**Hand-over note: under-ride robot, after the customer visit**

The customer builds warehouse systems and orders from our catalogue. They need a driverless robot that drives beneath a loaded rack, lifts it and carries it to the pickers, so that nobody walks the hall. Rack and robot must be able to turn independently. Volume is 500 a year.

**Load.** 1,000 kg, with its centre of mass up to 1 m above the floor and up to 100 mm off the middle. Racks measure 1.2 by 1.0 m and stand on four corner legs, with 920 mm clear between them and 320 mm underneath. The lift is 60 mm, within 4 s.

**Movement.** 1.3 m/s loaded, on smooth concrete with one 3 degree ramp. The robot must turn on the spot inside a 1,400 mm circle, or it hits the legs. A quarter turn of the rack may take 4 s. Printed codes on the floor and under each rack give position. The hall is dry and dusty, 5 to 40 °C.

**Power.** 48 V, and 8 hours of mixed running on a charge. The charger's floating plug is 55 wide and 67 high, has 17 mm pins, and is centred 126 mm above the floor. The robot may arrive 8 mm off to either side.

**Safety.** The hall is a fenced, confined zone to ISO 3691-4, and its gates send a safe signal by radio. Two people must be able to push out a dead, loaded robot on the level, with less than 300 N.

**Service.** Under 270 kg empty, for their lift table.

**Money.** Works cost of 9,000 euros, and 90,000 euros for all tooling.

**Our side.** We are steel fabricators. Our mill reaches a welded chassis only from above, and we can't line-bore one from the side.

# The design

## What the rack and the ramp ask for

I take the robot at 210 kg, so 1,210 kg laden, and rolling resistance at 2%.

- Ramp: 1,210 × 9.81 × (sin 3° + 0.02) = 860 N at the tyres.
- Lift: 1,000 kg plus about 65 kg of deck and frame is 10.4 kN.
- Rack: a body 820 wide over its bumpers leaves 50 mm a side between the legs. A deck top at 290 leaves 30 mm under the rack, so half the stroke closes the gap and half raises the feet.
- Turning: the body is 1,165 long. With square corners its diagonal would be 1,425 mm, outside the circle. Corners cut by a 36 degree facet bring it to 1,227 mm.

## Keeping two drive wheels on the floor

Two drive wheels on the middle axis let the robot turn on the spot. Castors carry the ends.

| Option | At the limits | Verdict |
|---|---|---|
| Drive wheels fixed, castors at both ends | At the ramp's foot the drive wheels hang about 12 mm in the air | No traction |
| Drive wheels pressed down by springs alone | Laden grip takes about 3.5 kN of spring; the empty robot weighs 2.1 kN | It lifts itself off its castors |
| Each drive wheel on a rocker with a rear castor | Grip grows with the load | Chosen |

The front castors share a beam on a central pivot, so the chassis stands on three points. The ramp's foot raises the front by 455 × tan 3° = 24 mm over a base of 730 mm. That is 1.9 degrees at the rockers, which have 2.3.

The rocker pivots stand 275 mm behind the axle, because they are the rear tipping line. I estimate that a load 100 mm aft and 1 m high tips at 2.1 m/s². The drives reach 2 × 90 Nm / 0.1 m / 1,210 kg = 1.5 m/s² at their peak.

This far aft, the pivots give the drive wheels only 165/440 of what they carry. That is 0.62 × 11.9 kN × 0.375 = 2.8 kN. A spring under each tail (1,530 N, 97 mm behind the pivot) hands back another 0.34 kN a side, which makes about 3.5 kN. With the load in the middle, the ramp then needs a friction of 0.25.

All four castors are rated for 550 kg. In a protective stop with the load 100 mm forward, I estimate 334 kg on a front castor; down the ramp, 1,000 × sin 3° × 1 m / 0.73 m / 2 = 36 kg comes on top. That is 370 kg, which would overload a 350 kg castor. The stronger one is 5 mm taller, so the beam carries its pads 110 mm above the floor.

Each wheel unit has a 750 W servo motor on a 20:1 reducer. The ramp asks 43 Nm of each, against 45 rated.

## Pivots that a mill can reach from above

Six bearing seats would normally be line-bored in the welded chassis, which we can't do. So each 14.5 mm seat is finished on the bench. Seats, pin and bushes go onto the rocker or beam first. The set then drops into notches that are milled from above in the welded beds, and two M8 hold each seat.

## Lifting 60 mm without an end stop to hit

| Option | For | Against |
|---|---|---|
| Four screws and a belt | Stiff | Four bought screws and nuts; it can run into its ends |
| Hydraulic rams | Compact | Pump, and oil over the customer's floor codes |
| One crank, two levers, four pairs of links | Laser-cut plates that we make ourselves | Many pins |

Cost and trade both favour the crank. It turns all the way round and its dead centres are the ends of the stroke, so there is nothing to overrun. Its radius is 28.4 mm. At mid-stroke the deck moves about 30 mm per radian, so the torque is 10.4 kN × 0.03 m = 310 Nm before friction. The gearmotor gives 500. At 72 degrees a second a stroke takes 2.6 s.

The rod pulls about 11 kN. On a 20 × 15 mm lined bush that is 37 MPa. Five M10 clamp the crank: 5 × 35 kN × 0.15 × 33 mm = 866 Nm of friction, against a peak of 620. But that peak also brings a side pull of 620 Nm / 28.4 mm = 22 kN, and friction can't hold both. The rest falls to the pilot and to the 10 mm dowel behind the crank pin, whose strength and life must be worked out before release. Two guide posts keep the lift frame on its axis.

## A deck that turns and can be seen through

A camera must read the rack's code through the middle, which rules out a central shaft. A bought slewing ring with a 394 mm bore leaves the view open and takes the tilt of an off-centre load.

The rack's inertia is 1,000 × (1.2² + 1.0²)/12 = 203 kg m², or 213 when it stands off centre. Reaching 45 degrees a second in 1.5 s takes 112 Nm, plus the deck's own share and friction. The 400 W drive gives 200 through an 8:1 pinion and ring.

A 12 mm steel deck would weigh about 65 kg. The mass limit decides for cast aluminium: its 10 mm skin is about 18 kg, plus hub and 26 ribs.

## What 500 a year and 90,000 euros of tooling allow

| Pieces | Material | Process and what it asks |
|---|---|---|
| Base plate, ribs, rockers, lift frame | S355 | Laser cut and welded; tabs locate the main ribs, and those that carry the levers are bored as loose plates |
| Skirt | S235 | Laser cut, rolled |
| Brackets, strap, rails | S235 | Laser cut, folded where needed, zinc plated |
| Pins, crank, guide posts | 42CrMo4 | Turned, hardened, ground |
| Pinion | 16MnCr5 | Hobbed, case hardened |
| Deck, drum | A356 | Sand cast with draft; faces milled |
| Covers | ABS | Vacuum formed; 4 mm sheet thins to about 2.8 |
| Socket panel, stop pockets, pinion guard | ABS | Injection moulded; draft |
| Wheel hub and tyre | 6061-T6, polyurethane | Turned; tyre moulded on and trued |

Injection moulds for two covers of this size would use up the tooling money, so only small pieces are moulded.

## Power, eyes and stops

A 48 V, 40 Ah battery is bought complete. A 50 A fuse and a contactor feed four servo drivers, and a converter makes 24 V. One camera looks down and one looks up.

Because the zone is fenced, ordinary obstacle scanners do, which saves the price of two safety-rated ones. A safety controller watches stop buttons, bumpers and the gates' signal. 24 V on a service socket releases the wheel brakes.

The charging recess is 78 mm wide at its mouth and catches the plug 11 mm off to either side. Its straight throat centres the plug before the pins land.

Cables lie on rails under the covers. The leads to the rockers and to the lift frame have free loops. Nothing electric turns with the deck.

## Order of building, and getting back in

1. Weld, mill and coat the chassis.
2. Drop in rockers and beam, then levers and lift drive.
3. Fit electrics, battery and rails.
4. Lower the lift frame, screw its guide columns down from below, pin the links.
5. Fit slewing ring, pinion, covers, drum and deck.

To get inside, the deck comes off first, by its six screws; four more free each cover. Changing the battery needs the deck and the rear cover off.

## Check against the brief

| Target | Verdict |
|---|---|
| 920 wide, 320 high | Met: 820 and 290 |
| 1,400 mm circle | Met: 1,227 |
| 1,000 kg, 60 mm, 4 s | Lift met by calculation: 2.6 s, and 310 Nm before friction against 500 rated; strength not met yet, as the lives of the motor mount's weld, the crank's joint and the cast deck aren't worked out, and still to be tested under the full load |
| Load 1 m high, 100 mm off | Not met yet: with the load forward and aside, a stop down the ramp needs a friction of 0.92. To be tested: I estimate backward tipping at 2.1 m/s², against 1.5 from the drives; sideways tipping, castor loads and grip are open too |
| Quarter turn in 4 s | Met by calculation: 3.5 s |
| Rack turns independently; codes on floor and rack | Turning met; reading to be tested |
| 1.3 m/s | Met: 143 rpm on a 200 mm wheel is 1.5 m/s |
| 3 degree ramp | Travel met; torque to be tested, 43 of 45 Nm |
| 48 V | Met |
| 8 hours | To be tested: 1.92 kWh allows 240 W on average, and steady laden travel at 1.5 m/s takes 356 W at the wheels. The customer must tell us the mix of runs, so that we can work out its energy; above 240 W the battery must grow |
| Charger 8 mm off | Met: 11 mm |
| Dust, 5 to 40 °C | To be tested; wheel units are IP54 and the bushes lined, but the deck's gear teeth are greased and open, and need a dust shield or a dry lubricant if they wear |
| Confined zone | Stop functions to be validated |
| Push under 300 N | To be tested: 237 N plus the reducers' drag, which may reach 3.1 Nm at each wheel; we need the maker's figure first, and a freer reducer if it is higher |
| 270 kg | To be weighed: estimates run from 210 to 240 |
| 9,000 and 90,000 euros | Not costed; served by the crank, formed covers and ordinary scanners |

Weak spots of the model that follows, and what must change before its release; the model still lacks all of these changes:

- In a protective stop with the load 100 mm forward and 100 mm aside, the lighter tyre needs a friction of about 0.5, which a dusty floor may not give. It carries 940 N on the level. Down the ramp the front castors take 36 × 9.81 × 165/440 = 132 N of that, and the harder braking presses 310 × 0.086 / 0.44 = 61 N back on through the rocker. That leaves 869 N, so it needs (1,210 × (1 + 9.81 × sin 3°) − 237) / 2 / 869 = 0.92. The laden stop must be softened to the grip measured on such a floor and ramp, at the cost of longer scanner fields and a later drop of the brakes.
- The weld at the end of the lift motor's mount sees an estimated 80 MPa at each full lift. A crack there could drop the rack, so its fatigue life must be worked out for all the lifts of the robot's service and proved on a test rig; a stronger mount may add weight.
- At the lift drive's peak torque, friction alone can't hold the crank. If the pilot and dowel prove too weak for the rest, the driver's current limit must be lowered.
- A full load on the deck's ends bends it by about 3 mm. The casting's stress and fatigue life at that bend are still to be calculated; if they fall short, its skin or ribs must be thickened.

design.py (build123d, millimetres) builds the pieces and their assembly, and ends with product, the parts list, where each made piece names the folder of its shop programs. Its other words: bodies: what moves as one, the first standing still; joins: how the copies of a body hold; joints: a tree, each at 0 in the pose drawn; stops: copies that meet at the end of a range; loops: pins that close a linkage; couples: gears, screws, belts and cables; rolls: how it runs on the floor; springs: their two ends; order: each copy with the way it comes from, and how far; show: about six seconds of the product at work; along: threaded on before the wire is fixed; carries: the load of its use; yearly: how many are made in a year; spec: the ratings, loads, sizes and flows of such a product; drives: what moves each axis; tools: tool points with their payload; harnesses: wires and cables with their ends, holds and runs, cut to length. Part 1 of 4:

FILE: design.py
"""Under-ride warehouse robot for 1,000 kg: two drive wheels on rockers, a crank lift and a turning deck.

The front (charging socket) faces -y. The origin lies on the floor, midway between the drive wheels.
"""
import functools
import math
from collections import namedtuple

from build123d import *


# ---------------------------------------------------------------- sizes: outside

# A plan outline runs from the middle of an end: nose arc, short flat, crease, corner facet, corner, side.
Plan = namedtuple("Plan", "half_w half_l nose_r nose_angle flat crease_r facet_angle corner_r")
BODY = Plan(397.5, 570, 1000, 14, 36, 60, 36, 30)
DECK = Plan(388, 535, 1300, 10, 14, 60, 30, 12)

BASE_Z, BASE_T = 30, 8  # ground clearance, base plate
FLOOR = BASE_Z + BASE_T  # the base plate's top
SKIRT_T, SKIRT_FOOT, SKIRT_TOP, SKIRT_END = 3, 20, 76, 106
SKIRT_NOTCH_RUN, SKIRT_NOTCH_W = 31, 14  # two notches in the lip under the bumper
SHELL_TOP, SHELL_WALL, SHELL_EDGE_R, SHELL_DRAFT, SEAM = 216, 2.8, 10, 1, 1  # a 4 mm sheet thins to this wall
ARCH_R, ARCH_FLARE, ARCH_DEEP = 114, 15, 12  # the arch is routed back to the roof, so that no lip hangs over the tyre
SCOOP_W, SCOOP_BACK_W, SCOOP_BACK, SCOOP_DEEP = 190, 110, -425, 3  # the dip before the front scanner
DIMPLE_D, DIMPLE_MOUTH, DIMPLE_DEEP = 24, 42, 4  # seats of the cover screws
RING_OPENING_R, PINION_OPENING_R = 289, 76  # all that rises through them leaves a finger 25 mm (ISO 13854)

BUMPER_Z, BUMPER_H, BUMPER_OUT, BUMPER_END, BUMPER_CAP = 42, 22, 12.5, 212, 24
CHANNEL_DEEP, CHANNEL_WALL, CHANNEL_LIP, CHANNEL_BARB = 5, 1.5, 1.2, 0.8  # the lips keep the strip's foot in
BUMPER_LEAD_Z, GROMMET_HOLE = 46, 8
CHANNEL_SCREW_RUNS = (0, 200, 345, 600)  # along the skirt from its middle, to each side

LENS_Z, LENS_H, LENS_FROM, LENS_TO, LENS_TAB, LENS_DEEP = 66, 20, 272, 470, 12, 52  # from and to: along the skirt
LIGHT_L, LIGHT_W, LIGHT_PITCH, LIGHT_SETBACK = 84, 16, 74, 12  # light board
LENS_RIB_Y, LENS_RIB_T, LENS_RIB_DEEP = 8.2, 1.8, 8.5

PANEL_W, PANEL_TOP, PANEL_R, PANEL_Y, MOULD_WALL = 102, 195, 12, -568.5, 2.5
SOCKET_Z, SOCKET_W, SOCKET_H, BUTTON_Z = 126, 30, 62, 181
FUNNEL_MOUTH, FUNNEL_THROAT, FUNNEL_DEEP = (78, 76), (56, 68), 18
THROAT_FLOOR, THROAT_DRAFT, SOCKET_FACE = 41, 0.6, 37  # the throat has centred the charger's plug before its 17 mm pins reach the socket
PANEL_BOSSES = [(x, z) for x in (-23, 23) for z in (-24, 24)]
SOCKET_EARS = [(-24, 0), (24, 0)]
STOP_AT, STOP_ANGLE = (-354, -461, 101), 40  # the stop button's seat, and the way its pocket faces
POCKET_FROM, POCKET_TO, POCKET_H = -36, 104, 40
SERVICE_Z = 156

DECK_TOP, DECK_T, DECK_OPENING, DECK_BOLT_R = 290, 12, 356, 241
DECK_RECESS, DECK_RECESS_Y, DECK_RECESS_DEEP = (112, 70), 410, 3
DECK_NOTCH_X, DECK_NOTCH_W, DECK_NOTCH_IN = (142, 242), 36, 18
DECK_EYES = [(x, y) for x in (-228, 228) for y in (-365, 365)]  # M8 for lifting eyes
DECK_SKIN, DECK_RIM_W, DECK_HUB_R, DECK_HUB_H, DECK_FILLET = 10, 20, 208, 24, 4  # the casting's underside
DECK_RIB_W, DECK_RIB_H, DECK_RIB_KNEE, DECK_RIB_END = 14, 16, 350, 404  # 25 mm from the guards of pinion and scanners
DECK_RIB_ANGLES = [end + angle for end in (0, 180) for angle in range(30, 151, 10)]  # the full load on both ends bends them 3 mm
TRAY_SUNK = 18  # the camera tray shuts the deck's opening so far down
TRAY_R, TRAY_T, TRAY_BOLT_R, TRAY_TAP_DEEP, TRAY_SIGHT, TRAY_GLASS_D, TRAY_GLASS_T = 198, 3, 189, 9, 124, 140, 3
DRUM_R, DRUM_WALL, DRUM_FLANGE_R, DRUM_FLANGE_T, DRUM_SEAT, DRUM_BOSS_D = 261, 7, 228, 10, 8, 22

FRONT_SCANNER_Y, REAR_SCANNER_Y, SCANNER_TOP = -470, 515, 268
FRONT_SCANNER_H, REAR_SCANNER_H, SCANNER_W, SCANNER_PITCH = 72, 86, 60, 44
HOOP_D, HOOP_H, HOOP_FOOT_X, HOOP_TOP_X, HOOP_KNEE, HOOP_BEND_R = 6, 54, 42, 30, 14, 10  # the bright guard at each scanner
HOOP_BEHIND, HOOP_STUD, HOOP_THREAD, HOOP_NUT_T, HOOP_WASHER_T = 34, 9, 15, 3.2, 1.6  # it stands in the scanner's blind sector
SCREEN_Y, SCREEN_Z, SCREEN_W, SCREEN_H, SCREEN_DEEP, SCREEN_BACK = 275, 150, 132, 76, 25, 366.5

WHEEL_D, WHEEL_W, TRACK = 200, 50, 740
AXLE_Z = WHEEL_D / 2
FRONT_CASTOR = (142, -455)
Castor = namedtuple("Castor", "wheel_d wheel_w axle_d height trail")
CASTOR, CASTOR_GAP = Castor(80, 32, 17, 110, 20), 9  # a laden stop down the ramp puts 370 kg on a front one

MODULE, RING_TEETH, RING_TOP = 2.5, 208, 226
PINION_TEETH, PINION_ANGLE = 26, 27  # the pinion stands right of the ring, under a dark guard
GUARD_R, GUARD_WALL, GUARD_GAP, GUARD_POST_R, GUARD_POST_H = 50, 2, 3, 41, 45  # the gap to the ring's teeth lets no finger into the mesh

# ---------------------------------------------------------------- sizes: inside

CLEARANCE = {3: 3.4, 4: 4.5, 5: 5.5, 6: 6.6, 8: 9, 10: 11}  # ISO 273, medium
COARSE = {3: 0.5, 4: 0.7, 5: 0.8, 6: 1, 8: 1.25, 10: 1.5}  # pitches, ISO 261
PIN_D, PIN_SEAT, SHAFT_D, SHAFT_SEAT, PLAY, PRESS = 20, 23, 25, 28, 0.04, 0.04  # bushes to ISO 3547 in H7 bores; pins f7
BUSH_L, BUSH_FLANGE_D, BUSH_FLANGE_T, END_PLAY = 21.5, 35, 1.5, 0.2
CLIP_T, CLIP_SLOT, CLIP_GROOVE, PIN_HEAD_T, PIN_TIP = 1.2, 1.3, {20: 19, 25: 23.9}, 3, 3  # DIN 471
PIN_HEAD, PIN_FLAT, PIN_KEEPER = 4, 1, 4.6  # beyond a pin's radius: its head, the head's flat, and the screw that keeps it from turning

# Chassis ribs
SPINE_X, SPINE_T, SPINE_FROM, SPINE_TOP, SPINE_DIP, TOWER_R = 125, 12, -378, 88, 61, 33
BULKHEAD_T, BULKHEAD_TOP, BULKHEAD_DIP, BULKHEAD_STEP_X, BULKHEAD_END_H = 8, 112, 84, 285, 20
FRONT_RIB_H, MOUNT_HEEL_Y, MOUNT_HEEL_H = 30, -35, 8
MOUNT_KNEE_Y, MOUNT_KNEE_H, MOUNT_KNEE_R = -105, 14, 100  # behind its knee the heel runs under the way of the left tie's pin
GUSSET_T, GUSSET_W, GUSSET_RISE, GUSSET_GAP = 8, 24, 14, 1
GUSSET_NOSE_RUNS, GUSSET_SIDE_YS = (90, 50), (230, 370)  # front, rear
WHEEL_NOTCH_X, WHEEL_NOTCH_Y, WHEEL_NOTCH_R, CASTOR_WELL_D, CAMERA_WELL_D = 291, 92, 30, 148, 76

# Suspension
# The rockers' pivots are the rear tipping line, so they stand well aft, and a spring under each tail hands 150 Nm back to the drive wheel.
# 1,000 kg that stand 100 mm aft lift the front castors at 2.1 m/s2 if 1 m high, and at 1.6 if 1.3 m high; the drives give 1.46 at their peak.
# With that load also 100 mm aside, a stop at 1 m/s2 puts 440 kg on a rear castor; 100 mm forward and aside, it leaves 940 N on the lighter tyre.
ROCKER_X, PLATE_T, ROCKER_EYE_R, PIVOT_Y, PIVOT_Z = 316, 15, 67, 275, 86
ROCKER_LOBE_R, ROCKER_WAIST, ROCKER_TOP, ROCKER_TAIL_Y, ROCKER_TAIL_H = 28, 122, 148, 405, 52
ROCKER_CROWN = 163  # a flat on the eye keeps it off the side rail as the wheel rises
BULKHEAD_YS = (140, 290)
SPINE_TO = BULKHEAD_YS[1] + BULKHEAD_T / 2
ROCKER_SWING, BEAM_SWING = 2.3, 3  # a drive wheel rises and falls 11; the foot or crest of a 3 degree ramp takes 9
ROCKER_SLOPE = math.tan(math.radians(ROCKER_SWING))
ROCKER_SOLE = FLOOR + BULKHEAD_END_H + (PIVOT_Y - BULKHEAD_YS[0] + BULKHEAD_T / 2) * ROCKER_SLOPE  # it meets the front bulkhead as the wheel drops
SOLE_HALF, SOLE_GAP = 48, 2.5  # the toes of the beam's sole meet the base plate
BOSS_D, BOSS_L, BOSS_PROUD = 42, 48, 1
# A pivot's two seats are finished on the bench and bolted into notches, which are milled across their welded beds from above.
SEAT_T, SEAT_R, SEAT_L, SEAT_FOOT, SEAT_SHOULDER, SEAT_BOLT_X = 14.5, 21, 72, 20, 5, 28
SEAT_GAP = BOSS_L + 2 * (BUSH_FLANGE_T + END_PLAY)
BED_NOTCH, BED_NOTCH_PLAY, BED_LIP, BED_LAP, BED_TAP_DEEP, BEAM_BED_L = 4, 0.06, 6, 8, 13, 134
HORN_Y, HORN_W = 348, 18  # the inner bed's horn stops the castor's pad as the wheel rises
SPRING_Y, SPRING_D, SPRING_WIRE, SPRING_COILS, SPRING_FREE = 372, 42, 6.5, 4.5, 75  # 90 N/mm, 1,530 N as fitted
SPRING_L = ROCKER_TOP - ROCKER_TAIL_H - FLOOR
SPRING_PILOT_D, SPRING_PILOT_H, SPRING_TONGUE = 28, 6, 23
PAD_W, PAD_T, PAD_SEAM = 100, 10, 90
CASTOR_PLATE, CASTOR_PLATE_T, CASTOR_PITCH = 90, 6, 70
REAR_CASTOR = (256, 440)

# Wheel drive
DRIVE_PILOT, DRIVE_FLANGE_D, DRIVE_FLANGE_T, DRIVE_BOLT_R, DRIVE_NOSE, DRIVE_L = 96, 130, 13, 57.25, 52, 172
HUB_D, HUB_DISH_D, HUB_WEB, HUB_PILOT, HUB_BOLT_R, HUB_JACK_R = 185, 152, 15, 32, 27, 27
HUB_GROOVE_W, HUB_GROOVE_DEEP, HUB_GROOVE_IN = 5, 1.5, 10  # two grooves and a knurl key the tread to the rim
TREAD_EDGE = 3
HUB_IN = ROCKER_X + DRIVE_NOSE - (TRACK - WHEEL_W) / 2  # how far the rim reaches inboard of the web

# Lift
STROKE, ARM, LEVER_Z, LIFT_X, LIFT_Y, LINK_L = 60, 75, 135, 95, 170, 46
ARM_ANGLE = math.degrees(math.asin(STROKE / 2 / ARM))
ARM_REACH = ARM * math.cos(math.radians(ARM_ANGLE))
LEVER_YS = (ARM_REACH - LIFT_Y, ARM_REACH + LIFT_Y)
LEVER_D, LEVER_BORE, LEVER_HUB_R, EYE_R, CHEEK_T, SIDE_PLAY, TIE_W = 45, 29, 30, 18, 6, 0.5, 24
Joint = namedtuple("Joint", "bore d width outer_w ball_d")  # spherical plain bearings, ISO 12240-1
ROD_JOINT, LEVER_JOINT = Joint(25, 42, 20, 16, 35.5), Joint(20, 35, 16, 12, 29)  # GE25; GE20, which takes up the lean of the welded spines
STUB_SEAT, STUB_PROUD, STUB_FLANGE_D, STUB_FLANGE_T, STUB_BOLT_R = 32, 2, 62, 8, 24  # of a short shaft; the bearing's inner ring lies on its shoulder
SHIM_T = 1.5  # picked from 0.3 to 3 to set each lever's end play between the welded spines
LEVER_L = 2 * (SPINE_X - STUB_PROUD) - LEVER_JOINT.width + LEVER_JOINT.outer_w
PIN_GRIP = PLATE_T + 2 * (SIDE_PLAY + CHEEK_T)
CRANK_Y, CRANK_Z, ROD_EYE_R = -305, 135, 31
CRANK_D, CRANK_T, CRANK_BOLT_R, CRANK_PILOT, CRANK_COLLAR = 96, 20, 33, 30, 3
CRANK_DOWEL_D, CRANK_DOWEL_L = 10, 24  # ISO 2338, m6
CRANK_DOWEL_SEAT, CRANK_DOWEL_IN = 9.98, 12  # H7 in the crank: the dowel is pressed down to its floor
FLANGE_DOWEL_HOLE, FLANGE_DOWEL_DEEP = 10.03, 14  # H7 in the lift drive's flange, as ordered: the dowel slides in by hand
LIFT_CASE_D, LIFT_PILOT, LIFT_BOLT_R, LIFT_NOSE, LIFT_L, MOUNT_T, MOUNT_R = 142, 100, 61, 25, 295, 20, 74
LIFT_FACE_X = -(ROD_JOINT.width / 2 + CRANK_COLLAR + CRANK_T + LIFT_NOSE)
FRAME_TOP, FRAME_PLATE, FRAME_R, FRAME_OPENING_R, EAR_R = 190, 12, 226, 148, 42
FRAME_T = FRAME_PLATE - 1  # its top is milled flat for the slewing ring after welding
FRAME_Z = FRAME_TOP - FRAME_T
GUIDES = [(-190, -108), (190, -108)]
COLUMN_D, COLUMN_H, COLUMN_BORE, COLUMN_FLANGE_D, COLUMN_FLANGE_T, COLUMN_BOLT_R = 44, 120, 26, 74, 16, 28.5
COLUMN_HOLE = 10  # in the base plate: a column floats on its M8 screws until its post has placed it
GUIDE_BUSH_L, GUIDE_PLAY, GUIDE_EAR_R = 25, 0.1, 37  # one short bush to a post, which bears 0.2 degrees of lean
POST_L, POST_FLANGE_D, POST_FLANGE_T, POST_BOLT_R, POST_SPIGOT, POST_SPIGOT_L, POST_FACING = 110, 60, 10, 22, 20, 9, 0.5

# Slewing ring and pinion
RING_BORE_R, RACE_R, RING_FACE_W, INNER_RING_H, INNER_BOLT_R, BACKLASH = 197, 226, 24, 32, 210, 0.2
DOWEL_SEAT = 7.97  # reamed under size, so that the m6 dowels can't drop out of the frame
CENTRES = MODULE * (RING_TEETH + PINION_TEETH) / 2
DOWEL_HOLE, DOWEL_SLOT = 8.03, 10  # of two dowels, one stands in a hole and the other in a slot that points at it
PINION_Z, PINION_W, PINION_HUB_D, PINION_HUB_L = 200, 25, 38, 9
PINION_BORE, KEY_W, KEY_L, KEY_T1, KEY_T2 = 22, 6, 28, 3.5, 2.8  # DIN 6885
KEY_Z = (PINION_W - PINION_HUB_L) / 2
TURN_BOX, TURN_BOX_H, TURN_PILOT, TURN_BOLT_R, TURN_DROP, TURN_L = 80, 89, 50, 35, 58, 170

# Battery, sheet brackets, posts and rails
BATTERY_W, BATTERY_L, BATTERY_H, BATTERY_Y, BATTERY_FOOT_D = 360, 172, 160, 384, 20
BATTERY_FEET = [(x, y) for x in (-150, 150) for y in (-60, 60)]
STRAP_Y, STRAP_W, STRAP_T, STRAP_FOOT, STRAP_GAP = 322, 40, 2, 24, 4
BATTERY_PAD = (300, 30, 6)  # free size; the strap squeezes it by a third
BRACKET_T, BRACKET_FOOT, BRACKET_FOOT_WS, BRACKET_TOP_W, BRACKET_HOLE = 4, 28, (130, 120), 70, 20
FRONT_BRACKET_Y, REAR_BRACKET_Y, CAMERA_BRACKET_Y, SWITCH_BRACKET_X = -509, 476, 44, 38
FRONT_BRACKET_T, FRONT_BRACKET_FOOT = 5, 53  # it takes the push of docking
CAMERA_BRACKET_W, CAMERA_H, CAMERA_ZS = 64, 44, (112, 172)
SCREEN_BRACKET_W, SCREEN_BRACKET_Y, SCREEN_FLAG, SWITCH_BRACKET_W = 30, 339, 23, 90  # the flag reaches forward over the pivot's bed
SWITCH_D, SWITCH_L, SWITCH_GAP, SWITCH_NUT_T, ZERO_SWITCH_ANGLE = 12, 45, 2, 6, 44  # M12 x 1
POST_AF, POST_TAP_DEEP = 14, 15
COVER_POSTS = [[(s * x, y) for x, y in half for s in (-1, 1)] for half in (((235, -490), (352, -256)), ((202, 512), (352, 236)))]  # front, rear
RAIL_X, RAIL_W, RAIL_T, RAIL_Z, RAIL_POST_X, RAIL_POST_YS, RAIL_END = 330, 24, 4, 178, 352, (-395, 172), 400
RAIL_EDGE = 0.5  # a chamfer deburrs the edges that the cables lie on
ELECTRIC_T, STANDOFF_H, BOARD_T = 6, 8, 1.6
TRAY_TOP = FLOOR + ELECTRIC_T
CONTROL_TRAY, CONTROL_TRAY_AT = (190, 196), (246, -280)
POWER_TRAY, POWER_TRAY_AT = (136, 128), (-218, 215)
LID_T, LID_POST_H, LID_NOTCH, LID_CORNER = 2, 120, (26, 92), 24  # the lid over the power tray: a notch for the harness, and no corner under the lift frame
IO_BOARD, IO_BOARD_AT = (84, 150), (296, -280)
POWER_BOARD, POWER_BOARD_AT = (128, 70), (-218, 201)
POWER_STUDS = {"J6": (-36, -21), "J7": (-42, 1), "J8": (46, -24)}  # M5
CONTROLLER, CONTROLLER_AT = (84, 156, 42), (200, -280)
SAFETY, SAFETY_AT = (42, 96, 40), (368, -326)
DRIVER, CONVERTER, CONVERTER_AT, RESISTOR_AT = (110, 68, 32), (74, 60, 30), (-278, -385), (-176, -190)
CONTACTOR_AT, FUSE_AT, SPEAKER_AT, SPEAKER_PITCH = (-183, 258), (-251, 252), (280, -430), 42

# ---------------------------------------------------------------- geometry that the pieces share

ON_BASE = (Align.CENTER, Align.CENTER, Align.MIN)
SIDES = (-1, 1)
UP, DOWN, LEFT, RIGHT, FRONT, REAR = (0, 0, 1), (0, 0, -1), (-1, 0, 0), (1, 0, 0), (0, -1, 0), (0, 1, 0)
HALF_TURN, FLIP = Rot(0, 0, 180), Rot(180, 0, 0)
ENDS = (Location(), HALF_TURN)  # front, rear


def polar(r, angle, at=(0, 0)):
    return at[0] + r * math.cos(math.radians(angle)), at[1] + r * math.sin(math.radians(angle))


def bearing_to(a, b):
    return math.degrees(math.atan2(b[1] - a[1], b[0] - a[0]))


def bolt_circle(r, count, start=0):
    return [polar(r, start + 360 * k / count) for k in range(count)]


def grid(dx, dy, at=(0, 0)):
    return [(at[0] + i * dx / 2, at[1] + j * dy / 2) for i in SIDES for j in SIDES]


def walk(plan, legs):
    """Place and heading after the legs (length, radius or 0) from the middle of the front end."""
    at, heading = (0, -plan.half_l), 0
    for length, radius in legs:
        turn = math.degrees(length / radius) if radius else 0
        at = polar(2 * radius * math.sin(math.radians(turn / 2)) if radius else length, heading + turn / 2, at)
        heading += turn
    return at, heading


def plan_legs(plan):
    """A quarter of the outline: nose, flat, crease, facet, corner, side."""
    def arc(radius, angle):
        return radius * math.radians(angle), radius

    nose = [arc(plan.nose_r, plan.nose_angle), (plan.flat, 0), arc(plan.crease_r, plan.facet_angle - plan.nose_angle)]
    corner = arc(plan.corner_r, 90 - plan.facet_angle)
    facet = (plan.half_w - walk(plan, [*nose, corner])[0][0]) / math.cos(math.radians(plan.facet_angle))
    legs = [*nose, (facet, 0), corner]
    return [*legs, (-walk(plan, legs)[0][1], 0)]


def plan_runs(plan):
    """The distances along the outline at which its legs end."""
    legs = plan_legs(plan)
    return [sum(length for length, _ in legs[:k + 1]) for k in range(len(legs))]


def rim(plan, run, inset=0):
    """Place and heading at a distance along the outline (negative: to the left), set in by inset."""
    legs = [(min(length, max(abs(run) - end + length, 0)), r) for (length, r), end in zip(plan_legs(plan), plan_runs(plan))]
    at, heading = walk(plan, legs)
    x, y = polar(inset, heading + 90, at)
    return ((x, y), heading) if run >= 0 else ((-x, y), -heading)


def rim_edges(plan, start, end, inset=0):
    runs = [start, *sorted(s * r for r in plan_runs(plan) for s in SIDES if start < s * r < end), end]
    edges = []
    for a, b in zip(runs, runs[1:]):
        (p, first), (middle, _), (q, last) = (rim(plan, run, inset) for run in (a, (a + b) / 2, b))
        edges.append(Edge.make_line(p, q) if math.isclose(first, last) else Edge.make_three_point_arc(p, middle, q))
    return edges


def outline(plan, inset=0):
    front = rim_edges(plan, -plan_runs(plan)[-2], plan_runs(plan)[-2], inset)
    rear = [edge.rotate(Axis.Z, 180) for edge in front]
    return Face(Wire([*front, Edge.make_line(front[-1] @ 1, rear[0] @ 0), *rear, Edge.make_line(rear[-1] @ 1, front[0] @ 0)]))


def band(start, end, outer, inner, z0, z1):
    """An upright wall that follows the body's outline between two insets."""
    a, b = rim_edges(BODY, start, end, outer), rim_edges(BODY, start, end, inner)
    face = Face(Wire([*a, Edge.make_line(a[-1] @ 1, b[-1] @ 1), *b[::-1], Edge.make_line(b[0] @ 0, a[0] @ 0)]))
    return Solid.extrude(face.translate((0, 0, z0)), (0, 0, z1 - z0))


def wrap(*circles):
    """The outline drawn taut round circles (centre, radius), which are given anticlockwise."""
    pairs = list(zip(circles, circles[1:] + circles[:1]))
    outs = [math.degrees(math.atan2(q[1] - p[1], q[0] - p[0]) - math.acos((r - s) / math.dist(p, q))) for (p, r), (q, s) in pairs]
    edges = []
    for k, ((p, r), (q, s)) in enumerate(pairs):
        sweep_angle = (outs[k] - outs[k - 1]) % 360
        edges.append(Edge.make_three_point_arc(*(polar(r, outs[k - 1] + f * sweep_angle, p) for f in (0, 0.5, 1))))
        edges.append(Edge.make_line(polar(r, outs[k], p), polar(s, outs[k], q)))
    return Face(Wire(edges))


def rounded_polygon(corners):
    """A face through corners (x, y, radius)."""
    points, ends, edges = [Vector(c[0], c[1]) for c in corners], [], []
    for k, (p, corner) in enumerate(zip(points, corners)):
        back, on = (points[k - 1] - p).normalized(), (points[(k + 1) % len(points)] - p).normalized()
        half, r = math.radians(back.get_angle(on)) / 2, corner[2]
        middle = p + (back + on).normalized() * (r / math.sin(half) - r) if r else None
        ends.append((p + back * r / math.tan(half), middle, p + on * r / math.tan(half)))
    for k, (a, middle, b) in enumerate(ends):
        edges.append(Edge.make_line(ends[k - 1][2], a))
        if middle is not None:
            edges.append(Edge.make_three_point_arc(a, middle, b))
    return Face(Wire(edges))


def folded(path, t):
    """The section of a sheet that is bent square along its middle line; the inner radius is one thickness."""
    points, left, right = [Vector(*p) for p in path], [], []
    ways = [(b - a).normalized() for a, b in zip(points, points[1:])]
    for p, before, after in zip(points, ways[:1] + ways, ways + ways[-1:]):
        turn = round(before.cross(after).Z)
        out = Vector(0, 0, 1).cross(before + after if turn else after) * t / 2
        left.append(((p + out).X, (p + out).Y, {0: 0, 1: t, -1: 2 * t}[turn]))
        right.append(((p - out).X, (p - out).Y, {0: 0, 1: 2 * t, -1: t}[turn]))
    return rounded_polygon(right + left[::-1])


def gear_outline(teeth):
    """Involute spur teeth of 20 degrees; the first stands on +x. Each wheel gives half of the backlash."""
    pitch = MODULE * teeth / 2
    base, tip, root = pitch * math.cos(math.radians(20)), pitch + MODULE, pitch - 1.25 * MODULE
    foot = max(base, root)

    def involute(r):
        return math.tan(math.acos(base / r)) - math.acos(base / r)

    def flank(r, k, side):
        half = (math.pi * MODULE - BACKLASH) / (4 * pitch) + involute(pitch) - involute(max(r, foot))
        return polar(r, 360 * k / teeth + side * math.degrees(half))

    edges = []
    for k in range(teeth):
        rise = [Edge.make_line(flank(root, k, s), flank(foot, k, s)) for s in SIDES if foot > root]
        sides = [Edge.make_three_point_arc(*(flank(r, k, s) for r in (foot, pitch, tip))) for s in SIDES]
        edges += [*rise[:1], sides[0], Edge.make_line(flank(tip, k, -1), flank(tip, k, 1)), sides[1], *rise[1:],
                  Edge.make_line(flank(root, k, 1), flank(root, k + 1, -1))]
    return Face(Wire(edges))


def rounds(d, z0, z1, at=((0, 0),), on=Plane.XY, mode=Mode.ADD):
    """Adds round bosses from z0 to z1 over a plane to the part that is being built."""
    add([Solid.make_cylinder(d / 2, z1 - z0).moved(on.location * Pos(x, y, z0)) for x, y in at], mode=mode)


def bores(d, z0, z1, at=((0, 0),), on=Plane.XY):
    rounds(d, z0, z1, at, on, Mode.SUBTRACT)


def block(w, l, z0, z1, r=0, at=(0, 0), on=Plane.XY, mode=Mode.ADD):
    """Adds a block with round upright edges."""
    face = rounded_polygon([(at[0] + i * w / 2, at[1] + j * l / 2, r) for i, j in ((-1, -1), (1, -1), (1, 1), (-1, 1))])
    add(Solid.extrude(face, (0, 0, z1 - z0)).moved(on.location * Pos(0, 0, z0)), mode=mode)


def window(w, l, z0, z1, r=0, at=(0, 0), on=Plane.XY):
    block(w, l, z0, z1, r, at, on, Mode.SUBTRACT)


def countersunk(thread, top, at, on=Plane.XY):
    """Through holes for screws to ISO 10642."""
    head, hole = 1.12 * thread, CLEARANCE[thread] / 2
    bores(2 * hole, 0, top, at, on)
    add([Solid.make_cone(hole, head, head - hole).moved(on.location * Pos(x, y, top - head + hole)) for x, y in at], mode=Mode.SUBTRACT)


def dowel_slot(first, second):
    return wrap(*((polar(s * (DOWEL_SLOT - DOWEL_HOLE) / 2, bearing_to(first, second), second), DOWEL_HOLE / 2) for s in SIDES))


def dowel_holes(at, depth):
    """A hole for the first of two dowels, and a slot for the second."""
    bores(DOWEL_HOLE, 0, depth, at[:1])
    add(Solid.extrude(dowel_slot(*at), (0, 0, depth)), mode=Mode.SUBTRACT)


def screw_bosses(at, root, tip):
    """Moulded bosses that hang from z = root, cored for tapping screws ST2.9."""
    add([Solid.make_cone(3, 3 + (root - tip) * math.tan(math.radians(1)), root - tip).moved(Pos(x, y, tip)) for x, y in at])
    add([Solid.make_cone(1.2, 1.2 - (root - tip) / 100, root - tip - 0.5).moved(Pos(x, y, tip)) for x, y in at], mode=Mode.SUBTRACT)


def places(frame, points, z=0, turn=Location()):
    return [frame * Pos(x, y, z) * turn for x, y in points]


def side_view(x, at=(0, 0), angle=0):
    """The frame of a piece that is drawn as seen from the right: its z runs along the robot's x."""
    return Plane.YZ.offset(x).location * Pos(*at) * Rot(0, 0, angle)


def front_view(y, at=(0, 0)):
    """The frame of a piece that is drawn as seen from the front: its z points forward."""
    return Plane.XZ.offset(-y).location * Pos(*at)


def on_skirt(run, z, inset=0):
    """A frame on the front skirt, with z pointing outward and y up."""
    at, heading = rim(BODY, run, inset)
    return Pos(*at, z) * Rot(0, 0, heading) * Plane.XZ.location


QUARTER = plan_runs(BODY)[-1]
PINION_AT = polar(CENTRES, PINION_ANGLE)
PANEL = front_view(PANEL_Y, (0, SOCKET_Z))
POCKET = Pos(STOP_AT) * Rot(0, 0, -STOP_ANGLE) * Plane.XZ.location
FACET_RUN = sum(plan_runs(BODY)[2:4]) / 2
LENS = on_skirt(FACET_RUN, LENS_Z)
LENSES = [end * lens for end in ENDS for lens in (on_skirt(-FACET_RUN, LENS_Z) * HALF_TURN, LENS)]
HOOPS = [Pos(0, FRONT_SCANNER_Y + HOOP_BEHIND, SHELL_TOP - SCOOP_DEEP), Pos(0, REAR_SCANNER_Y - HOOP_BEHIND, SHELL_TOP)]
HOOP_FEET = [(s * HOOP_FOOT_X, 0) for s in SIDES]
HOOP_SEATS = [seat for hoop in HOOPS for seat in places(hoop, HOOP_FEET) + places(hoop, HOOP_FEET, -SHELL_WALL, FLIP)]  # on the cover, and under it


# ---------------------------------------------------------------- covers, skirt and deck

@functools.cache
def shell_body(inset):
    """All that lies within the covers' outside (inset 0), or within a skin so far under it."""
    with BuildPart() as body:
        with BuildSketch(Plane.XY.offset(SKIRT_TOP)):
            add(outline(BODY, inset))
        extrude(amount=SHELL_TOP - SKIRT_TOP - inset, taper=SHELL_DRAFT)
        fillet(body.faces().sort_by(Axis.Z)[-1].edges(), SHELL_EDGE_R - inset)
        with BuildSketch(Plane.XY.offset(SHELL_TOP - SCOOP_DEEP - inset)):
            mouth = -BODY.half_l - 10
            add(rounded_polygon([(-SCOOP_W / 2, mouth, 0), (SCOOP_W / 2, mouth, 0),
                                 (SCOOP_BACK_W / 2, SCOOP_BACK, 20), (-SCOOP_BACK_W / 2, SCOOP_BACK, 20)]))
            offset(amount=1 + inset * math.tan(math.radians(15)))
        extrude(amount=2 * SCOOP_DEEP, taper=-60, mode=Mode.SUBTRACT)
        slope = math.atan2(DIMPLE_DEEP, (DIMPLE_MOUTH - DIMPLE_D) / 2)
        floor_r = DIMPLE_D / 2 + inset * math.tan(slope / 2)
        with Locations([(x, y, SHELL_TOP - DIMPLE_DEEP - inset) for half in COVER_POSTS for x, y in half]):
            Cone(floor_r, floor_r + DIMPLE_MOUTH - DIMPLE_D, 2 * DIMPLE_DEEP, align=ON_BASE, mode=Mode.SUBTRACT)
    return body.part


def cover_windows(rear):
    """What is routed out of a cover: (name, plane, outlines on it, from and to along its normal)."""
    with BuildSketch() as ring:
        Circle(RING_OPENING_R)
        with Locations(PINION_AT):
            Circle(PINION_OPENING_R)
    with BuildSketch() as scanner:
        with Locations((0, REAR_SCANNER_Y if rear else FRONT_SCANNER_Y)):
            RectangleRounded(SCANNER_W + 4, SCANNER_W + 4, 7)
        with Locations([(x, HOOPS[rear].position.Y) for x, _ in HOOP_FEET]):
            Circle(CLEARANCE[HOOP_D] / 2)
    drop = AXLE_Z - BASE_Z
    arch = wrap(((0, AXLE_Z), ARCH_R), ((0, AXLE_Z - drop), ARCH_R + drop * math.sin(math.radians(ARCH_FLARE))))
    with BuildSketch() as pocket:
        with Locations(((POCKET_FROM + POCKET_TO) / 2, 0)):
            RectangleRounded(POCKET_TO - POCKET_FROM, POCKET_H, 5)
    windows = [("top openings", Plane.XY, [ring.face(), *scanner.faces()], SHELL_TOP - 7, SHELL_TOP + 1),
               ("right wheel arch", Plane.YZ, [arch], BODY.half_w - ARCH_DEEP, BODY.half_w + 1),
               ("left wheel arch", Plane(HALF_TURN * Plane.YZ.location), [arch], BODY.half_w - ARCH_DEEP, BODY.half_w + 1),
               ("stop window", Plane(ENDS[rear] * POCKET), [pocket.face()], -6, 28)]
    with BuildSketch() as opening:
        if rear:
            with Locations((SCREEN_Y, SCREEN_Z)):
                RectangleRounded(SCREEN_W - 2, SCREEN_H - 2, 5)
        else:
            with Locations((0, PANEL_TOP + 0.5)):
                RectangleRounded(PANEL_W + 1, PANEL_TOP, PANEL_R + 0.5, align=(Align.CENTER, Align.MAX))
    if rear:
        windows.append(("service hole", Plane(HALF_TURN * Plane.XZ.location), [Face(Wire.make_circle(8.1)).translate((0, SERVICE_Z))], BODY.half_l - 8, BODY.half_l + 1))
    reach = BODY.half_w if rear else BODY.half_l
    return [*windows, ("screen window" if rear else "panel notch", Plane.YZ if rear else Plane.XZ, [opening.face()], reach - 8, reach + 1)]


def cover(rear):
    outside, room, windows = shell_body(0), shell_body(SHELL_WALL), cover_windows(rear)
    with BuildPart() as half:
        add(outside)
        add(room, mode=Mode.SUBTRACT)
        split(bisect_by=Plane.XZ.offset(-SEAM / 2 if rear else SEAM / 2), keep=Keep.BOTTOM if rear else Keep.TOP)
        split(bisect_by=Plane.XY.offset(SKIRT_TOP + SEAM / 2))  # it hangs on its posts, clear of the skirt
        for _, plane, shapes, start, end in windows:
            with BuildSketch(plane.offset(start)):
                add(shapes)
            extrude(amount=end - start, mode=Mode.SUBTRACT)
        bores(CLEARANCE[5] + 0.5, SKIRT_TOP, SHELL_TOP, COVER_POSTS[rear])
    return half.part


def make_front_cover():
    return cover(rear=False)


def make_rear_cover():
    return cover(rear=True)


def hoop_path():
    left = [(-HOOP_FOOT_X, -HOOP_STUD), (-HOOP_FOOT_X, HOOP_KNEE), (-HOOP_TOP_X, HOOP_H - HOOP_D / 2)]
    return left + [(-x, z) for x, z in left[::-1]]


def make_scanner_hoop():
    with BuildPart() as hoop:
        with BuildLine(Plane.XZ):
            FilletPolyline(*hoop_path(), radius=HOOP_BEND_R)
        with BuildSketch(Plane.XY.offset(-HOOP_STUD)), Locations(HOOP_FEET[0]):
            Circle(HOOP_D / 2)
        sweep()
    return hoop.part


def funnel(wall):
    """The recess that leads the charger's plug into a straight throat before the socket, grown by a wall."""
    narrowing = (THROAT_FLOOR - FUNNEL_DEEP) * math.tan(math.radians(THROAT_DRAFT))
    with BuildPart() as recess:
        for size, grow, z in ((FUNNEL_MOUTH, 0.7 * wall, wall), (FUNNEL_THROAT, wall, FUNNEL_DEEP + 0.3 * wall),
                              (FUNNEL_THROAT, wall - narrowing, THROAT_FLOOR + wall)):
            with BuildSketch(Plane.XY.offset(-z)):
                RectangleRounded(size[0] + 2 * grow, size[1] + 2 * grow, 4 + grow)
        loft(ruled=True)
    return recess.part


def panel_outline():
    low, high = SKIRT_TOP - SOCKET_Z + 0.3, PANEL_TOP - SOCKET_Z
    return rounded_polygon([(-PANEL_W / 2, low, 1), (PANEL_W / 2, low, 1), (PANEL_W / 2, high, PANEL_R), (-PANEL_W / 2, high, PANEL_R)])


def make_socket_panel():
    outside, inside = funnel(MOULD_WALL), funnel(0)
    with BuildPart() as panel:
        extrude(panel_outline(), amount=-MOULD_WALL)
        add(outside)
        add(inside, mode=Mode.SUBTRACT)
        screw_bosses(PANEL_BOSSES, -THROAT_FLOOR - MOULD_WALL + 0.5, PANEL_Y - FRONT_BRACKET_Y + FRONT_BRACKET_T)
        window(SOCKET_W + 1, SOCKET_H + 1, -THROAT_FLOOR - MOULD_WALL, 0, 4.5)
        bores(19.2, -MOULD_WALL, 0, [(0, BUTTON_Z - SOCKET_Z)])  # 19 mm push button
    return panel.part


def pocket_box(wall):
    """The stop button's recess, grown by a wall; it opens by 2 degrees."""
    with BuildPart() as box:
        with BuildSketch(Plane.XY.offset(-wall)):
            with Locations(((POCKET_FROM + POCKET_TO) / 2, 0)):
                RectangleRounded(POCKET_TO - POCKET_FROM + 2 * wall - 1, POCKET_H + 2 * wall - 1, 4.5 + wall)
        extrude(amount=32, taper=-2)
    return box.part


def make_stop_pocket():
    outside, inside, room = pocket_box(MOULD_WALL), pocket_box(0), shell_body(SHELL_WALL)
    with BuildPart() as pocket:
        add(outside)
        add(inside, mode=Mode.SUBTRACT)
        add(room.moved(POCKET.inverse()), mode=Mode.INTERSECT)  # its rim is cemented to the cover's inside
        bores(16.2, -MOULD_WALL, 0)  # 16 mm stop button
    return pocket.part


def lens_x(run):
    return (LENS.inverse() * on_skirt(run, LENS_Z, SKIRT_T)).position.X


def lens_ribs():
    """They stiffen the lens against a finger's push."""
    first, last = lens_x(LENS_FROM + 5), lens_x(LENS_TO - 8)
    with BuildPart() as ribs:
        add(band(LENS_FROM - 10, LENS_TO + 10, SKIRT_T - 0.5, SKIRT_T + LENS_RIB_DEEP, BASE_Z, SKIRT_TOP + 5).moved(LENS.inverse()))
        with BuildSketch(Plane.XY.reverse()), Locations([((first + last) / 2, s * LENS_RIB_Y) for s in SIDES]):
            Rectangle(last - first, LENS_RIB_T)
        extrude(amount=LENS_DEEP, taper=0.55, mode=Mode.INTERSECT)
    return ribs.part


def lens_wall(start, end, outer, inner):
    """A stretch of the lens whose ends are cut along the mould's pull."""
    first, last = lens_x(start), lens_x(end)
    with BuildPart() as wall:
        add(band(start - 10, end + 10, outer, inner, BASE_Z, SKIRT_TOP + 5).moved(LENS.inverse()))
        with BuildSketch(Plane.XY.offset(-LENS_DEEP)), Locations(((first + last) / 2, 0)):
            Rectangle(last - first, LENS_H - 0.2)
        extrude(amount=LENS_DEEP, taper=0.6, mode=Mode.INTERSECT)
    return wall.part


def make_corner_lens():
    face, ribs = lens_wall(LENS_FROM + 0.3, LENS_TO - 0.3, 0.5, SKIRT_T), lens_ribs()
    tabs = [lens_wall(a, b, SKIRT_T, SKIRT_T + 1.5) for a, b in ((LENS_FROM - LENS_TAB, LENS_FROM + 3), (LENS_TO - 5, LENS_TO + LENS_TAB))]
    with BuildPart() as lens:
        add([face, ribs])
        add(tabs)  # bonded behind the skirt
        screw_bosses([(s * LIGHT_PITCH / 2, 0) for s in SIDES], 0.5 - SKIRT_T, -LIGHT_SETBACK)
    return lens.part


def channel_screw_runs():
    return sorted({s * run for run in CHANNEL_SCREW_RUNS for s in SIDES})


BUMPER_LEAD_RUN = QUARTER - BUMPER_END + BUMPER_CAP / 2
BUMPER_LEAD = on_skirt(BUMPER_LEAD_RUN, BUMPER_LEAD_Z)


def make_skirt():
    with BuildPart() as skirt:
        add(band(SKIRT_END - QUARTER, QUARTER - SKIRT_END, 0, SKIRT_T, SKIRT_FOOT, SKIRT_TOP))
        for run in (-SKIRT_NOTCH_RUN, SKIRT_NOTCH_RUN):
            add(band(run - SKIRT_NOTCH_W / 2, run + SKIRT_NOTCH_W / 2, -1, SKIRT_T + 1, SKIRT_FOOT, BASE_Z), mode=Mode.SUBTRACT)
        for start, end in ((LENS_FROM, LENS_TO), (-LENS_TO, -LENS_FROM)):
            add(band(start, end, -1, SKIRT_T + 1, LENS_Z - LENS_H / 2, SKIRT_TOP), mode=Mode.SUBTRACT)
        for run in channel_screw_runs():
            bores(3, -SKIRT_T - 1, 1, on=Plane(on_skirt(run, BUMPER_Z)))
        bores(GROMMET_HOLE, -SKIRT_T - 1, 1, on=Plane(BUMPER_LEAD))
    return skirt.part


def channel_section():
    """The extrusion's section: outward from the skirt, and up."""
    h, w, d = BUMPER_H / 2, CHANNEL_WALL, CHANNEL_DEEP
    upper = [(w, h - w), (d - CHANNEL_LIP, h - w), (d - CHANNEL_LIP, h - w - CHANNEL_BARB), (d, h - w - CHANNEL_BARB), (d, h), (0, h)]
    return [(out, -up) for out, up in upper[::-1]] + upper


def bumper_path(end_y):
    """The skirt's outside from the left side round the front, and a section's plane at its start."""
    path = Wire(rim_edges(BODY, end_y - QUARTER, QUARTER - end_y)).translate((0, 0, BUMPER_Z))
    return path, Plane((-BODY.half_w, -end_y, BUMPER_Z), x_dir=(-1, 0, 0), z_dir=(0, 1, 0))


def make_bumper_channel():
    path, start = bumper_path(BUMPER_END)
    with BuildPart() as channel:
        with BuildSketch(start):
            Polygon(*channel_section(), align=None)
        sweep(path=path)
        for run in channel_screw_runs():
            bores(CLEARANCE[3], -1, CHANNEL_WALL + 1, on=Plane(on_skirt(run, BUMPER_Z)))
    return channel.part


def make_bumper_strip():
    path, start = bumper_path(BUMPER_END - BUMPER_CAP)
    foot, lip, barb = BUMPER_H / 2 - CHANNEL_WALL, CHANNEL_DEEP + 0.1, CHANNEL_DEEP - CHANNEL_LIP
    neck = foot - CHANNEL_BARB - 0.1
    upper = [(BUMPER_OUT, 5, 4), (lip + 3, BUMPER_H / 2, 2), (lip, BUMPER_H / 2, 0), (lip, neck, 0), (barb, neck, 0), (barb, foot, 0),
             (CHANNEL_WALL, foot, 0), (CHANNEL_WALL, 3.5, 0), (CHANNEL_WALL + 2.2, 3.5, 0)]
    with BuildPart() as strip:
        with BuildSketch(start):
            add(rounded_polygon(upper + [(x, -y, r) for x, y, r in upper[::-1]]))
        sweep(path=path)
    return strip.part


def deck_recesses():
    """The type plate's recess and the shallow notches in both ends: (centre, width, length)."""
    recesses = [((0, DECK_RECESS_Y), *DECK_RECESS)]
    for x in DECK_NOTCH_X:
        edge = round(-rim(DECK, x)[0][1])
        recesses += [(at, DECK_NOTCH_W, 2 * DECK_NOTCH_IN) for at in grid(2 * x, 2 * edge)]
    return recesses


TRAY_SEAT, TRAY_HOLES = DECK_T - TRAY_SUNK, bolt_circle(TRAY_BOLT_R, 6, 30)


def deck_rib():
    """It runs out from the hub along x, and thins away from the skin for the sand."""
    skin, root = DECK_T - DECK_SKIN, DRUM_R - 10
    side = [(DECK_RIB_W / 2, -DECK_RIB_H, 0), (DECK_RIB_W / 2 + 1, skin, DECK_FILLET), (DECK_RIB_W, skin, 0), (DECK_RIB_W, skin + 1, 0)]
    with BuildPart() as rib:
        with BuildSketch(Plane.YZ.offset(root)):
            add(rounded_polygon(side + [(-y, z, r) for y, z, r in side[::-1]]))
        extrude(amount=DECK_RIB_END - root)
        with BuildSketch(Plane.XZ):
            Polygon((root, skin + 1), (root, -DECK_RIB_H), (DECK_RIB_KNEE, -DECK_RIB_H), (DECK_RIB_END - 2, -2), (DECK_RIB_END, skin + 1), align=None)
        extrude(amount=DECK_RIB_W, both=True, mode=Mode.INTERSECT)
    return rib.part


def deck_casting(stock):
    """The deck as it leaves the sand, with stock on its top, its edges and both seats; z = 0 is the underside of its rim."""
    skin, foot, opening, rib = DECK_T - DECK_SKIN, -DECK_HUB_H - stock, DECK_OPENING / 2 - stock, deck_rib()
    draft = 2 if stock else 0
    lean = (TRAY_SUNK + 2 * stock) * math.tan(math.radians(draft))
    with BuildPart() as casting:
        with BuildSketch(Plane.XY.offset(DECK_T + stock)):
            add(outline(DECK, -stock))
        extrude(amount=-DECK_T - stock, taper=draft)
        with BuildSketch():
            add(outline(DECK._replace(corner_r=2 * DECK_RIM_W), DECK_RIM_W))
        extrude(amount=skin, taper=30, mode=Mode.SUBTRACT)
        with BuildSketch(Plane.XZ):
            add(rounded_polygon([(0, TRAY_SEAT - stock, 0), (DECK_HUB_R - stock, TRAY_SEAT - stock, DECK_FILLET), (DECK_HUB_R - stock + lean, foot, 0),
                                 (DRUM_R - (skin - foot) * math.tan(math.radians(1.5)), foot, 0), (DRUM_R, skin, DECK_FILLET),
                                 (DRUM_R + 10, skin, 0), (DRUM_R + 10, skin + 1, 0), (0, skin + 1, 0)]))
        revolve(axis=Axis.Z)
        with Locations([Rot(0, 0, angle) for angle in DECK_RIB_ANGLES]):
            add(rib)
        with BuildSketch(Plane.XZ):
            Polygon((0, TRAY_SEAT - stock), (opening + lean, TRAY_SEAT - stock), (opening, DECK_T + stock), (0, DECK_T + stock), align=None)
        revolve(axis=Axis.Z, mode=Mode.SUBTRACT)
    return casting.part


def make_deck():
    casting = deck_casting(0)
    with BuildPart() as deck:
        add(casting)
        chamfer(deck.faces().sort_by(Axis.Z)[-1].edges(), 1)
        for at, w, l in deck_recesses():
            window(w, l, DECK_T - DECK_RECESS_DEEP, DECK_T, 7, at)
        countersunk(10, DECK_T + DECK_HUB_H, bolt_circle(DECK_BOLT_R, 6), Plane.XY.offset(-DECK_HUB_H))
        bores(8, -DECK_RIB_H, DECK_T, DECK_EYES)
        bores(4, TRAY_SEAT, TRAY_SEAT + TRAY_TAP_DEEP, TRAY_HOLES)
    return deck.part


DRUM_H = DECK_TOP - DECK_T - DECK_HUB_H - RING_TOP
DRUM_BOLTS = bolt_circle(DECK_BOLT_R, 12, 15)
DRUM_DOWELS = bolt_circle(DECK_BOLT_R, 2, 90)


def drum_casting(stock):
    """The drum as it leaves the sand, with stock on both faces; it is drawn upward out of its flange."""
    lean = math.tan(math.radians(1.2))
    top, inner = DRUM_H + stock, DRUM_R - DRUM_WALL - 2 * lean * DRUM_H
    with BuildPart() as casting:
        with BuildSketch(Plane.XZ):
            add(rounded_polygon([(DRUM_FLANGE_R - lean * stock, -stock, 0), (DRUM_R + lean * stock, -stock, 0),
                                 (DRUM_R - lean * top, top, 0), (inner + lean * top, top, 0),
                                 (inner + lean * DRUM_FLANGE_T, DRUM_FLANGE_T, 3), (DRUM_FLANGE_R + lean * DRUM_FLANGE_T, DRUM_FLANGE_T, 1)]))
        revolve(axis=Axis.Z)
        with BuildSketch(Plane.XY.offset(DRUM_FLANGE_T / 2)):  # bosses for the deck's screws
            with PolarLocations(DECK_BOLT_R, 6):
                r = DRUM_BOSS_D / 2
                add(rounded_polygon([(-r, -r, r - 1), (r + 4, -r, 2), (r + 4, r, 2), (-r, r, r - 1)]))
        extrude(amount=top - DRUM_FLANGE_T / 2, taper=1.2)
    return casting.part

def make_drum():
    casting = drum_casting(0)
    with BuildPart() as drum:
        add(casting)
        bores(10, 0, DRUM_H, bolt_circle(DECK_BOLT_R, 6))
        bores(CLEARANCE[8], 0, DRUM_FLANGE_T, DRUM_BOLTS)
        bores(14, DRUM_SEAT, DRUM_FLANGE_T + 1, DRUM_BOLTS)  # spot faces
        dowel_holes(DRUM_DOWELS, DRUM_FLANGE_T)
    return drum.part


# ---------------------------------------------------------------- where things stand

HANDS = (HALF_TURN, Location())  # left, right
DRIVES = [hand * side_view(ROCKER_X, (0, AXLE_Z)) for hand in HANDS]  # z points out along the axle
HUBS = [drive * Pos(0, 0, DRIVE_NOSE) for drive in DRIVES]
BOSS_X = ROCKER_X - BOSS_PROUD + BOSS_L / 2
PIVOTS = [side_view(-BOSS_X, (PIVOT_Y, PIVOT_Z)) * Rot(0, 180, 0), side_view(BOSS_X, (PIVOT_Y, PIVOT_Z)),
          front_view(FRONT_CASTOR[1], (0, PIVOT_Z))]  # the middles of the bosses; z points outboard
SEATS = [pivot * turn * Pos(0, 0, -SEAT_GAP / 2 - SEAT_T) for pivot in PIVOTS for turn in (Location(), Rot(0, 180, 0))]
FROM_ABOVE = Plane((0, 0, 0), x_dir=RIGHT, z_dir=REAR)  # in a plate that stands on edge: z points up
SEAT_BOLTS = [(s * SEAT_BOLT_X, -SEAT_T / 2) for s in SIDES]
BED_XS, BEAM_BED_YS = ([middle + s * (SEAT_GAP + SEAT_T) / 2 for s in SIDES] for middle in (BOSS_X, FRONT_CASTOR[1]))
SPRING_AT = [(s * (ROCKER_X + PLATE_T / 2), SPRING_Y) for s in SIDES]
CASTOR_AT = [(s * x, y) for x, y in (REAR_CASTOR, FRONT_CASTOR) for s in SIDES]
CASTORS = [Pos(*at, CASTOR.height) for at in CASTOR_AT]
GUSSETS = [end * on_skirt(s * run, FLOOR, SKIRT_T + 0.1) * Rot(0, 90, 0) * Pos(0, 0, -GUSSET_T / 2)
           for end, nose, y in zip(ENDS, GUSSET_NOSE_RUNS, GUSSET_SIDE_YS) for run in (nose, QUARTER - y) for s in SIDES]

TIPS = [polar(ARM, 180 + ARM_ANGLE, (y, LEVER_Z)) for y in LEVER_YS]  # the levers' lifting pins, lowered
HEELS = [polar(ARM, 270 + ARM_ANGLE, (y, LEVER_Z)) for y in LEVER_YS]  # and their driving pins
LUG_PINS = [(y, z + LINK_L) for y, z in TIPS]
CRANK_AT = (CRANK_Y, CRANK_Z)
# The crank turns all the way round, and its dead centres are the ends of the stroke: it can drive the lift into no stop.
HEEL_ENDS = (HEELS[0], (HEELS[0][0] - STROKE, HEELS[0][1]))  # lowered, raised
FAR, NEAR = (math.dist(CRANK_AT, heel) for heel in HEEL_ENDS)
CRANK_R, ROD_L = (FAR - NEAR) / 2, (FAR + NEAR) / 2
CRANK_ANGLES = (bearing_to(CRANK_AT, HEEL_ENDS[0]), bearing_to(CRANK_AT, HEEL_ENDS[1]) - 180)
CRANK_PIN = polar(CRANK_R, CRANK_ANGLES[0], CRANK_AT)
CRANK_PIN_END = ROD_JOINT.width / 2 + CLIP_SLOT + PIN_TIP
CRANK_BOLTS = [polar(CRANK_BOLT_R, angle) for angle in range(72, 289, 54)]
LIFT_BOLTS = [polar(LIFT_BOLT_R, angle) for angle in range(30, 286, 51)]  # clear of the rod
LIFT_DRIVE = side_view(LIFT_FACE_X, CRANK_AT)
CRANK = side_view(LIFT_FACE_X + LIFT_NOSE, CRANK_AT, CRANK_ANGLES[0])
EYES = [side_view(s * LIFT_X, at, angle) * Rot(90 - 90 * s, 0, 0) for at, angle in zip((*TIPS, *HEELS, *LUG_PINS), (90, 90, 0, 180, 270, 270))
        for s in SIDES] + [side_view(0, HEELS[0], 90 + ARM_ANGLE)]  # z outward, x along the cheeks
LINK_KEEPER, PIVOT_KEEPER = PIN_D / 2 + PIN_KEEPER, SHAFT_D / 2 + PIN_KEEPER
TOWERS = [side_view(s * SPINE_X, (y, LEVER_Z)) * Rot(0, 90 - 90 * s, 0) for y in LEVER_YS for s in SIDES]  # inner faces; z outward
CHEEKS = (-PIN_GRIP / 2, PIN_GRIP / 2 - CHEEK_T)
STUB_BOLTS, COLUMN_BOLTS, POST_BOLTS = (bolt_circle(r, 4, 45) for r in (STUB_BOLT_R, COLUMN_BOLT_R, POST_BOLT_R))
COLUMNS, GUIDE_POSTS = (places(Location(), GUIDES, z) for z in (FLOOR, FRAME_Z + POST_FACING))
COLUMN_SCREWS = [p for column in COLUMNS for p in places(column, COLUMN_BOLTS, -BASE_T, FLIP)]
GUIDE_POST_SCREWS = [p for post in GUIDE_POSTS for p in places(post, POST_BOLTS, -POST_FLANGE_T, FLIP)]
INNER_BOLTS, INNER_DOWELS = bolt_circle(INNER_BOLT_R, 8), bolt_circle(INNER_BOLT_R, 2, 170)
TURN_DRIVE = Pos(*PINION_AT, FRAME_Z)
PINION_TURN = Rot(0, 0, PINION_ANGLE + 180 + (PINION_ANGLE * RING_TEETH / 360 % 1 - 0.5) * 360 / PINION_TEETH)
PINION = Pos(*PINION_AT, PINION_Z) * PINION_TURN
GUARD = Pos(*PINION_AT, FRAME_TOP + GUARD_POST_H) * Rot(0, 0, PINION_ANGLE)  # the underside of its roof
GUARD_HOLES, GUARD_DROP = [polar(GUARD_POST_R, angle) for angle in (-90, 0, 90)], GUARD_POST_H - 1
ZERO_AT = polar(DECK_BOLT_R, ZERO_SWITCH_ANGLE)

# A sheet bracket's frame lies at the foot of its upright's outer face; its foot runs toward -x.
FRONT_BRACKET = Pos(0, FRONT_BRACKET_Y, FLOOR) * Rot(0, 0, 90)
REAR_BRACKET, CAMERA_BRACKET = (Pos(0, y, FLOOR) * Rot(0, 0, -90) for y in (REAR_BRACKET_Y, CAMERA_BRACKET_Y))
SCREEN_BRACKET = Pos(SCREEN_BACK, SCREEN_BRACKET_Y, FLOOR)
SWITCH_BRACKET = Pos(SWITCH_BRACKET_X, CRANK_Y, FLOOR) * HALF_TURN
REAR_FEET, CAMERA_FEET, SCREEN_FEET, SWITCH_FEET = ([(-BRACKET_HOLE, s * y) for y in ys for s in SIDES] for ys in ((43, 53), (22,), (8,), (12, 36)))
FRONT_FEET = grid(19, 110, (-34, 0))
FRONT_BRACKET_SCREWS = places(FRONT_BRACKET, FRONT_FEET, FRONT_BRACKET_T)
BRACKET_SCREWS = [p for frame, feet in ((REAR_BRACKET, REAR_FEET), (CAMERA_BRACKET, CAMERA_FEET), (SCREEN_BRACKET, SCREEN_FEET))
                  for p in places(frame, feet, BRACKET_T)]
SWITCH_SCREWS = places(SWITCH_BRACKET, SWITCH_FEET, BRACKET_T)
LIMITS = [polar(CRANK_R, angle, CRANK_AT) for angle in CRANK_ANGLES]  # a switch finds the crank pin at each dead centre
SWITCHES = [*(side_view(CRANK_PIN_END + SWITCH_GAP, at) for at in LIMITS), Pos(*ZERO_AT, RING_TOP - RING_FACE_W - SWITCH_GAP) * FLIP]
SWITCH_NUTS = [*(side_view(x, at) for x in (SWITCH_BRACKET_X - SWITCH_NUT_T, SWITCH_BRACKET_X + BRACKET_T) for at in LIMITS),
               Pos(*ZERO_AT, FRAME_Z - SWITCH_NUT_T)]
SCANNERS = [Pos(0, FRONT_SCANNER_Y, SCANNER_TOP - FRONT_SCANNER_H), Pos(0, REAR_SCANNER_Y, SCANNER_TOP - REAR_SCANNER_H) * HALF_TURN]  # each looks along its -y
CAMERAS = [Pos(0, 0, CAMERA_ZS[0]) * Rot(0, 180, 0), Pos(0, 0, CAMERA_ZS[1])]
CAMERA_HOLES, SCREEN_HOLES = [(-17, 0), (17, 0)], grid(24, 50, (47, 0))
CAMERA_TRAY = Pos(0, 0, DECK_TOP - TRAY_SUNK - TRAY_T)
SCREEN = side_view(SCREEN_BACK, (SCREEN_Y, SCREEN_Z))
BUTTON = PANEL * Pos(0, BUTTON_Z - SOCKET_Z)
STOPS = [end * POCKET for end in ENDS]
SERVICE = HALF_TURN * on_skirt(0, SKIRT_TOP) * Rot(-SHELL_DRAFT, 0, 0) * Pos(0, SERVICE_Z - SKIRT_TOP)
LIGHTS = [lens * Pos(0, 0, -LIGHT_SETBACK - BOARD_T) for lens in LENSES]
LIGHT_HOLES = [(s * LIGHT_PITCH / 2, 0) for s in SIDES]
BEHIND_BRACKET = PANEL_Y - FRONT_BRACKET_Y  # in the panel's frame

BATTERY = Pos(0, BATTERY_Y, FLOOR)
STRAP_HOLES = grid(BATTERY_W + 2 * (STRAP_FOOT - 8), STRAP_W - 18)
STRAP_SCREWS = places(Pos(0, STRAP_Y, FLOOR), STRAP_HOLES, STRAP_T)
DRIVERS = [Pos(-297, -138, FLOOR), Pos(297, -138, FLOOR) * HALF_TURN, Pos(-297, -210, FLOOR),
           Pos(126, 508, FLOOR)]  # left wheel, right wheel, lift, deck; the base plate is their heat sink
TRAYS = [Pos(*CONTROL_TRAY_AT, FLOOR), Pos(*POWER_TRAY_AT, FLOOR)]
BOARDS = [Pos(*IO_BOARD_AT, TRAY_TOP + STANDOFF_H), Pos(*POWER_BOARD_AT, TRAY_TOP + STANDOFF_H)]
BOARD_HOLES = [grid(w - 10, l - 10) for w, l in (IO_BOARD, POWER_BOARD)]
BOARD_HOLES[0] += [(s * (IO_BOARD[0] / 2 - 5), 0) for s in SIDES]
BOARD_HOLES[1] += [(0, s * (POWER_BOARD[1] / 2 - 5)) for s in SIDES]
STANDOFFS = [p for board, holes in zip(BOARDS, BOARD_HOLES) for p in places(board, holes, -STANDOFF_H)]
TRAY_HOLE_GRIDS = [grid(w - 16, l - 16) for w, l in (CONTROL_TRAY, POWER_TRAY)]
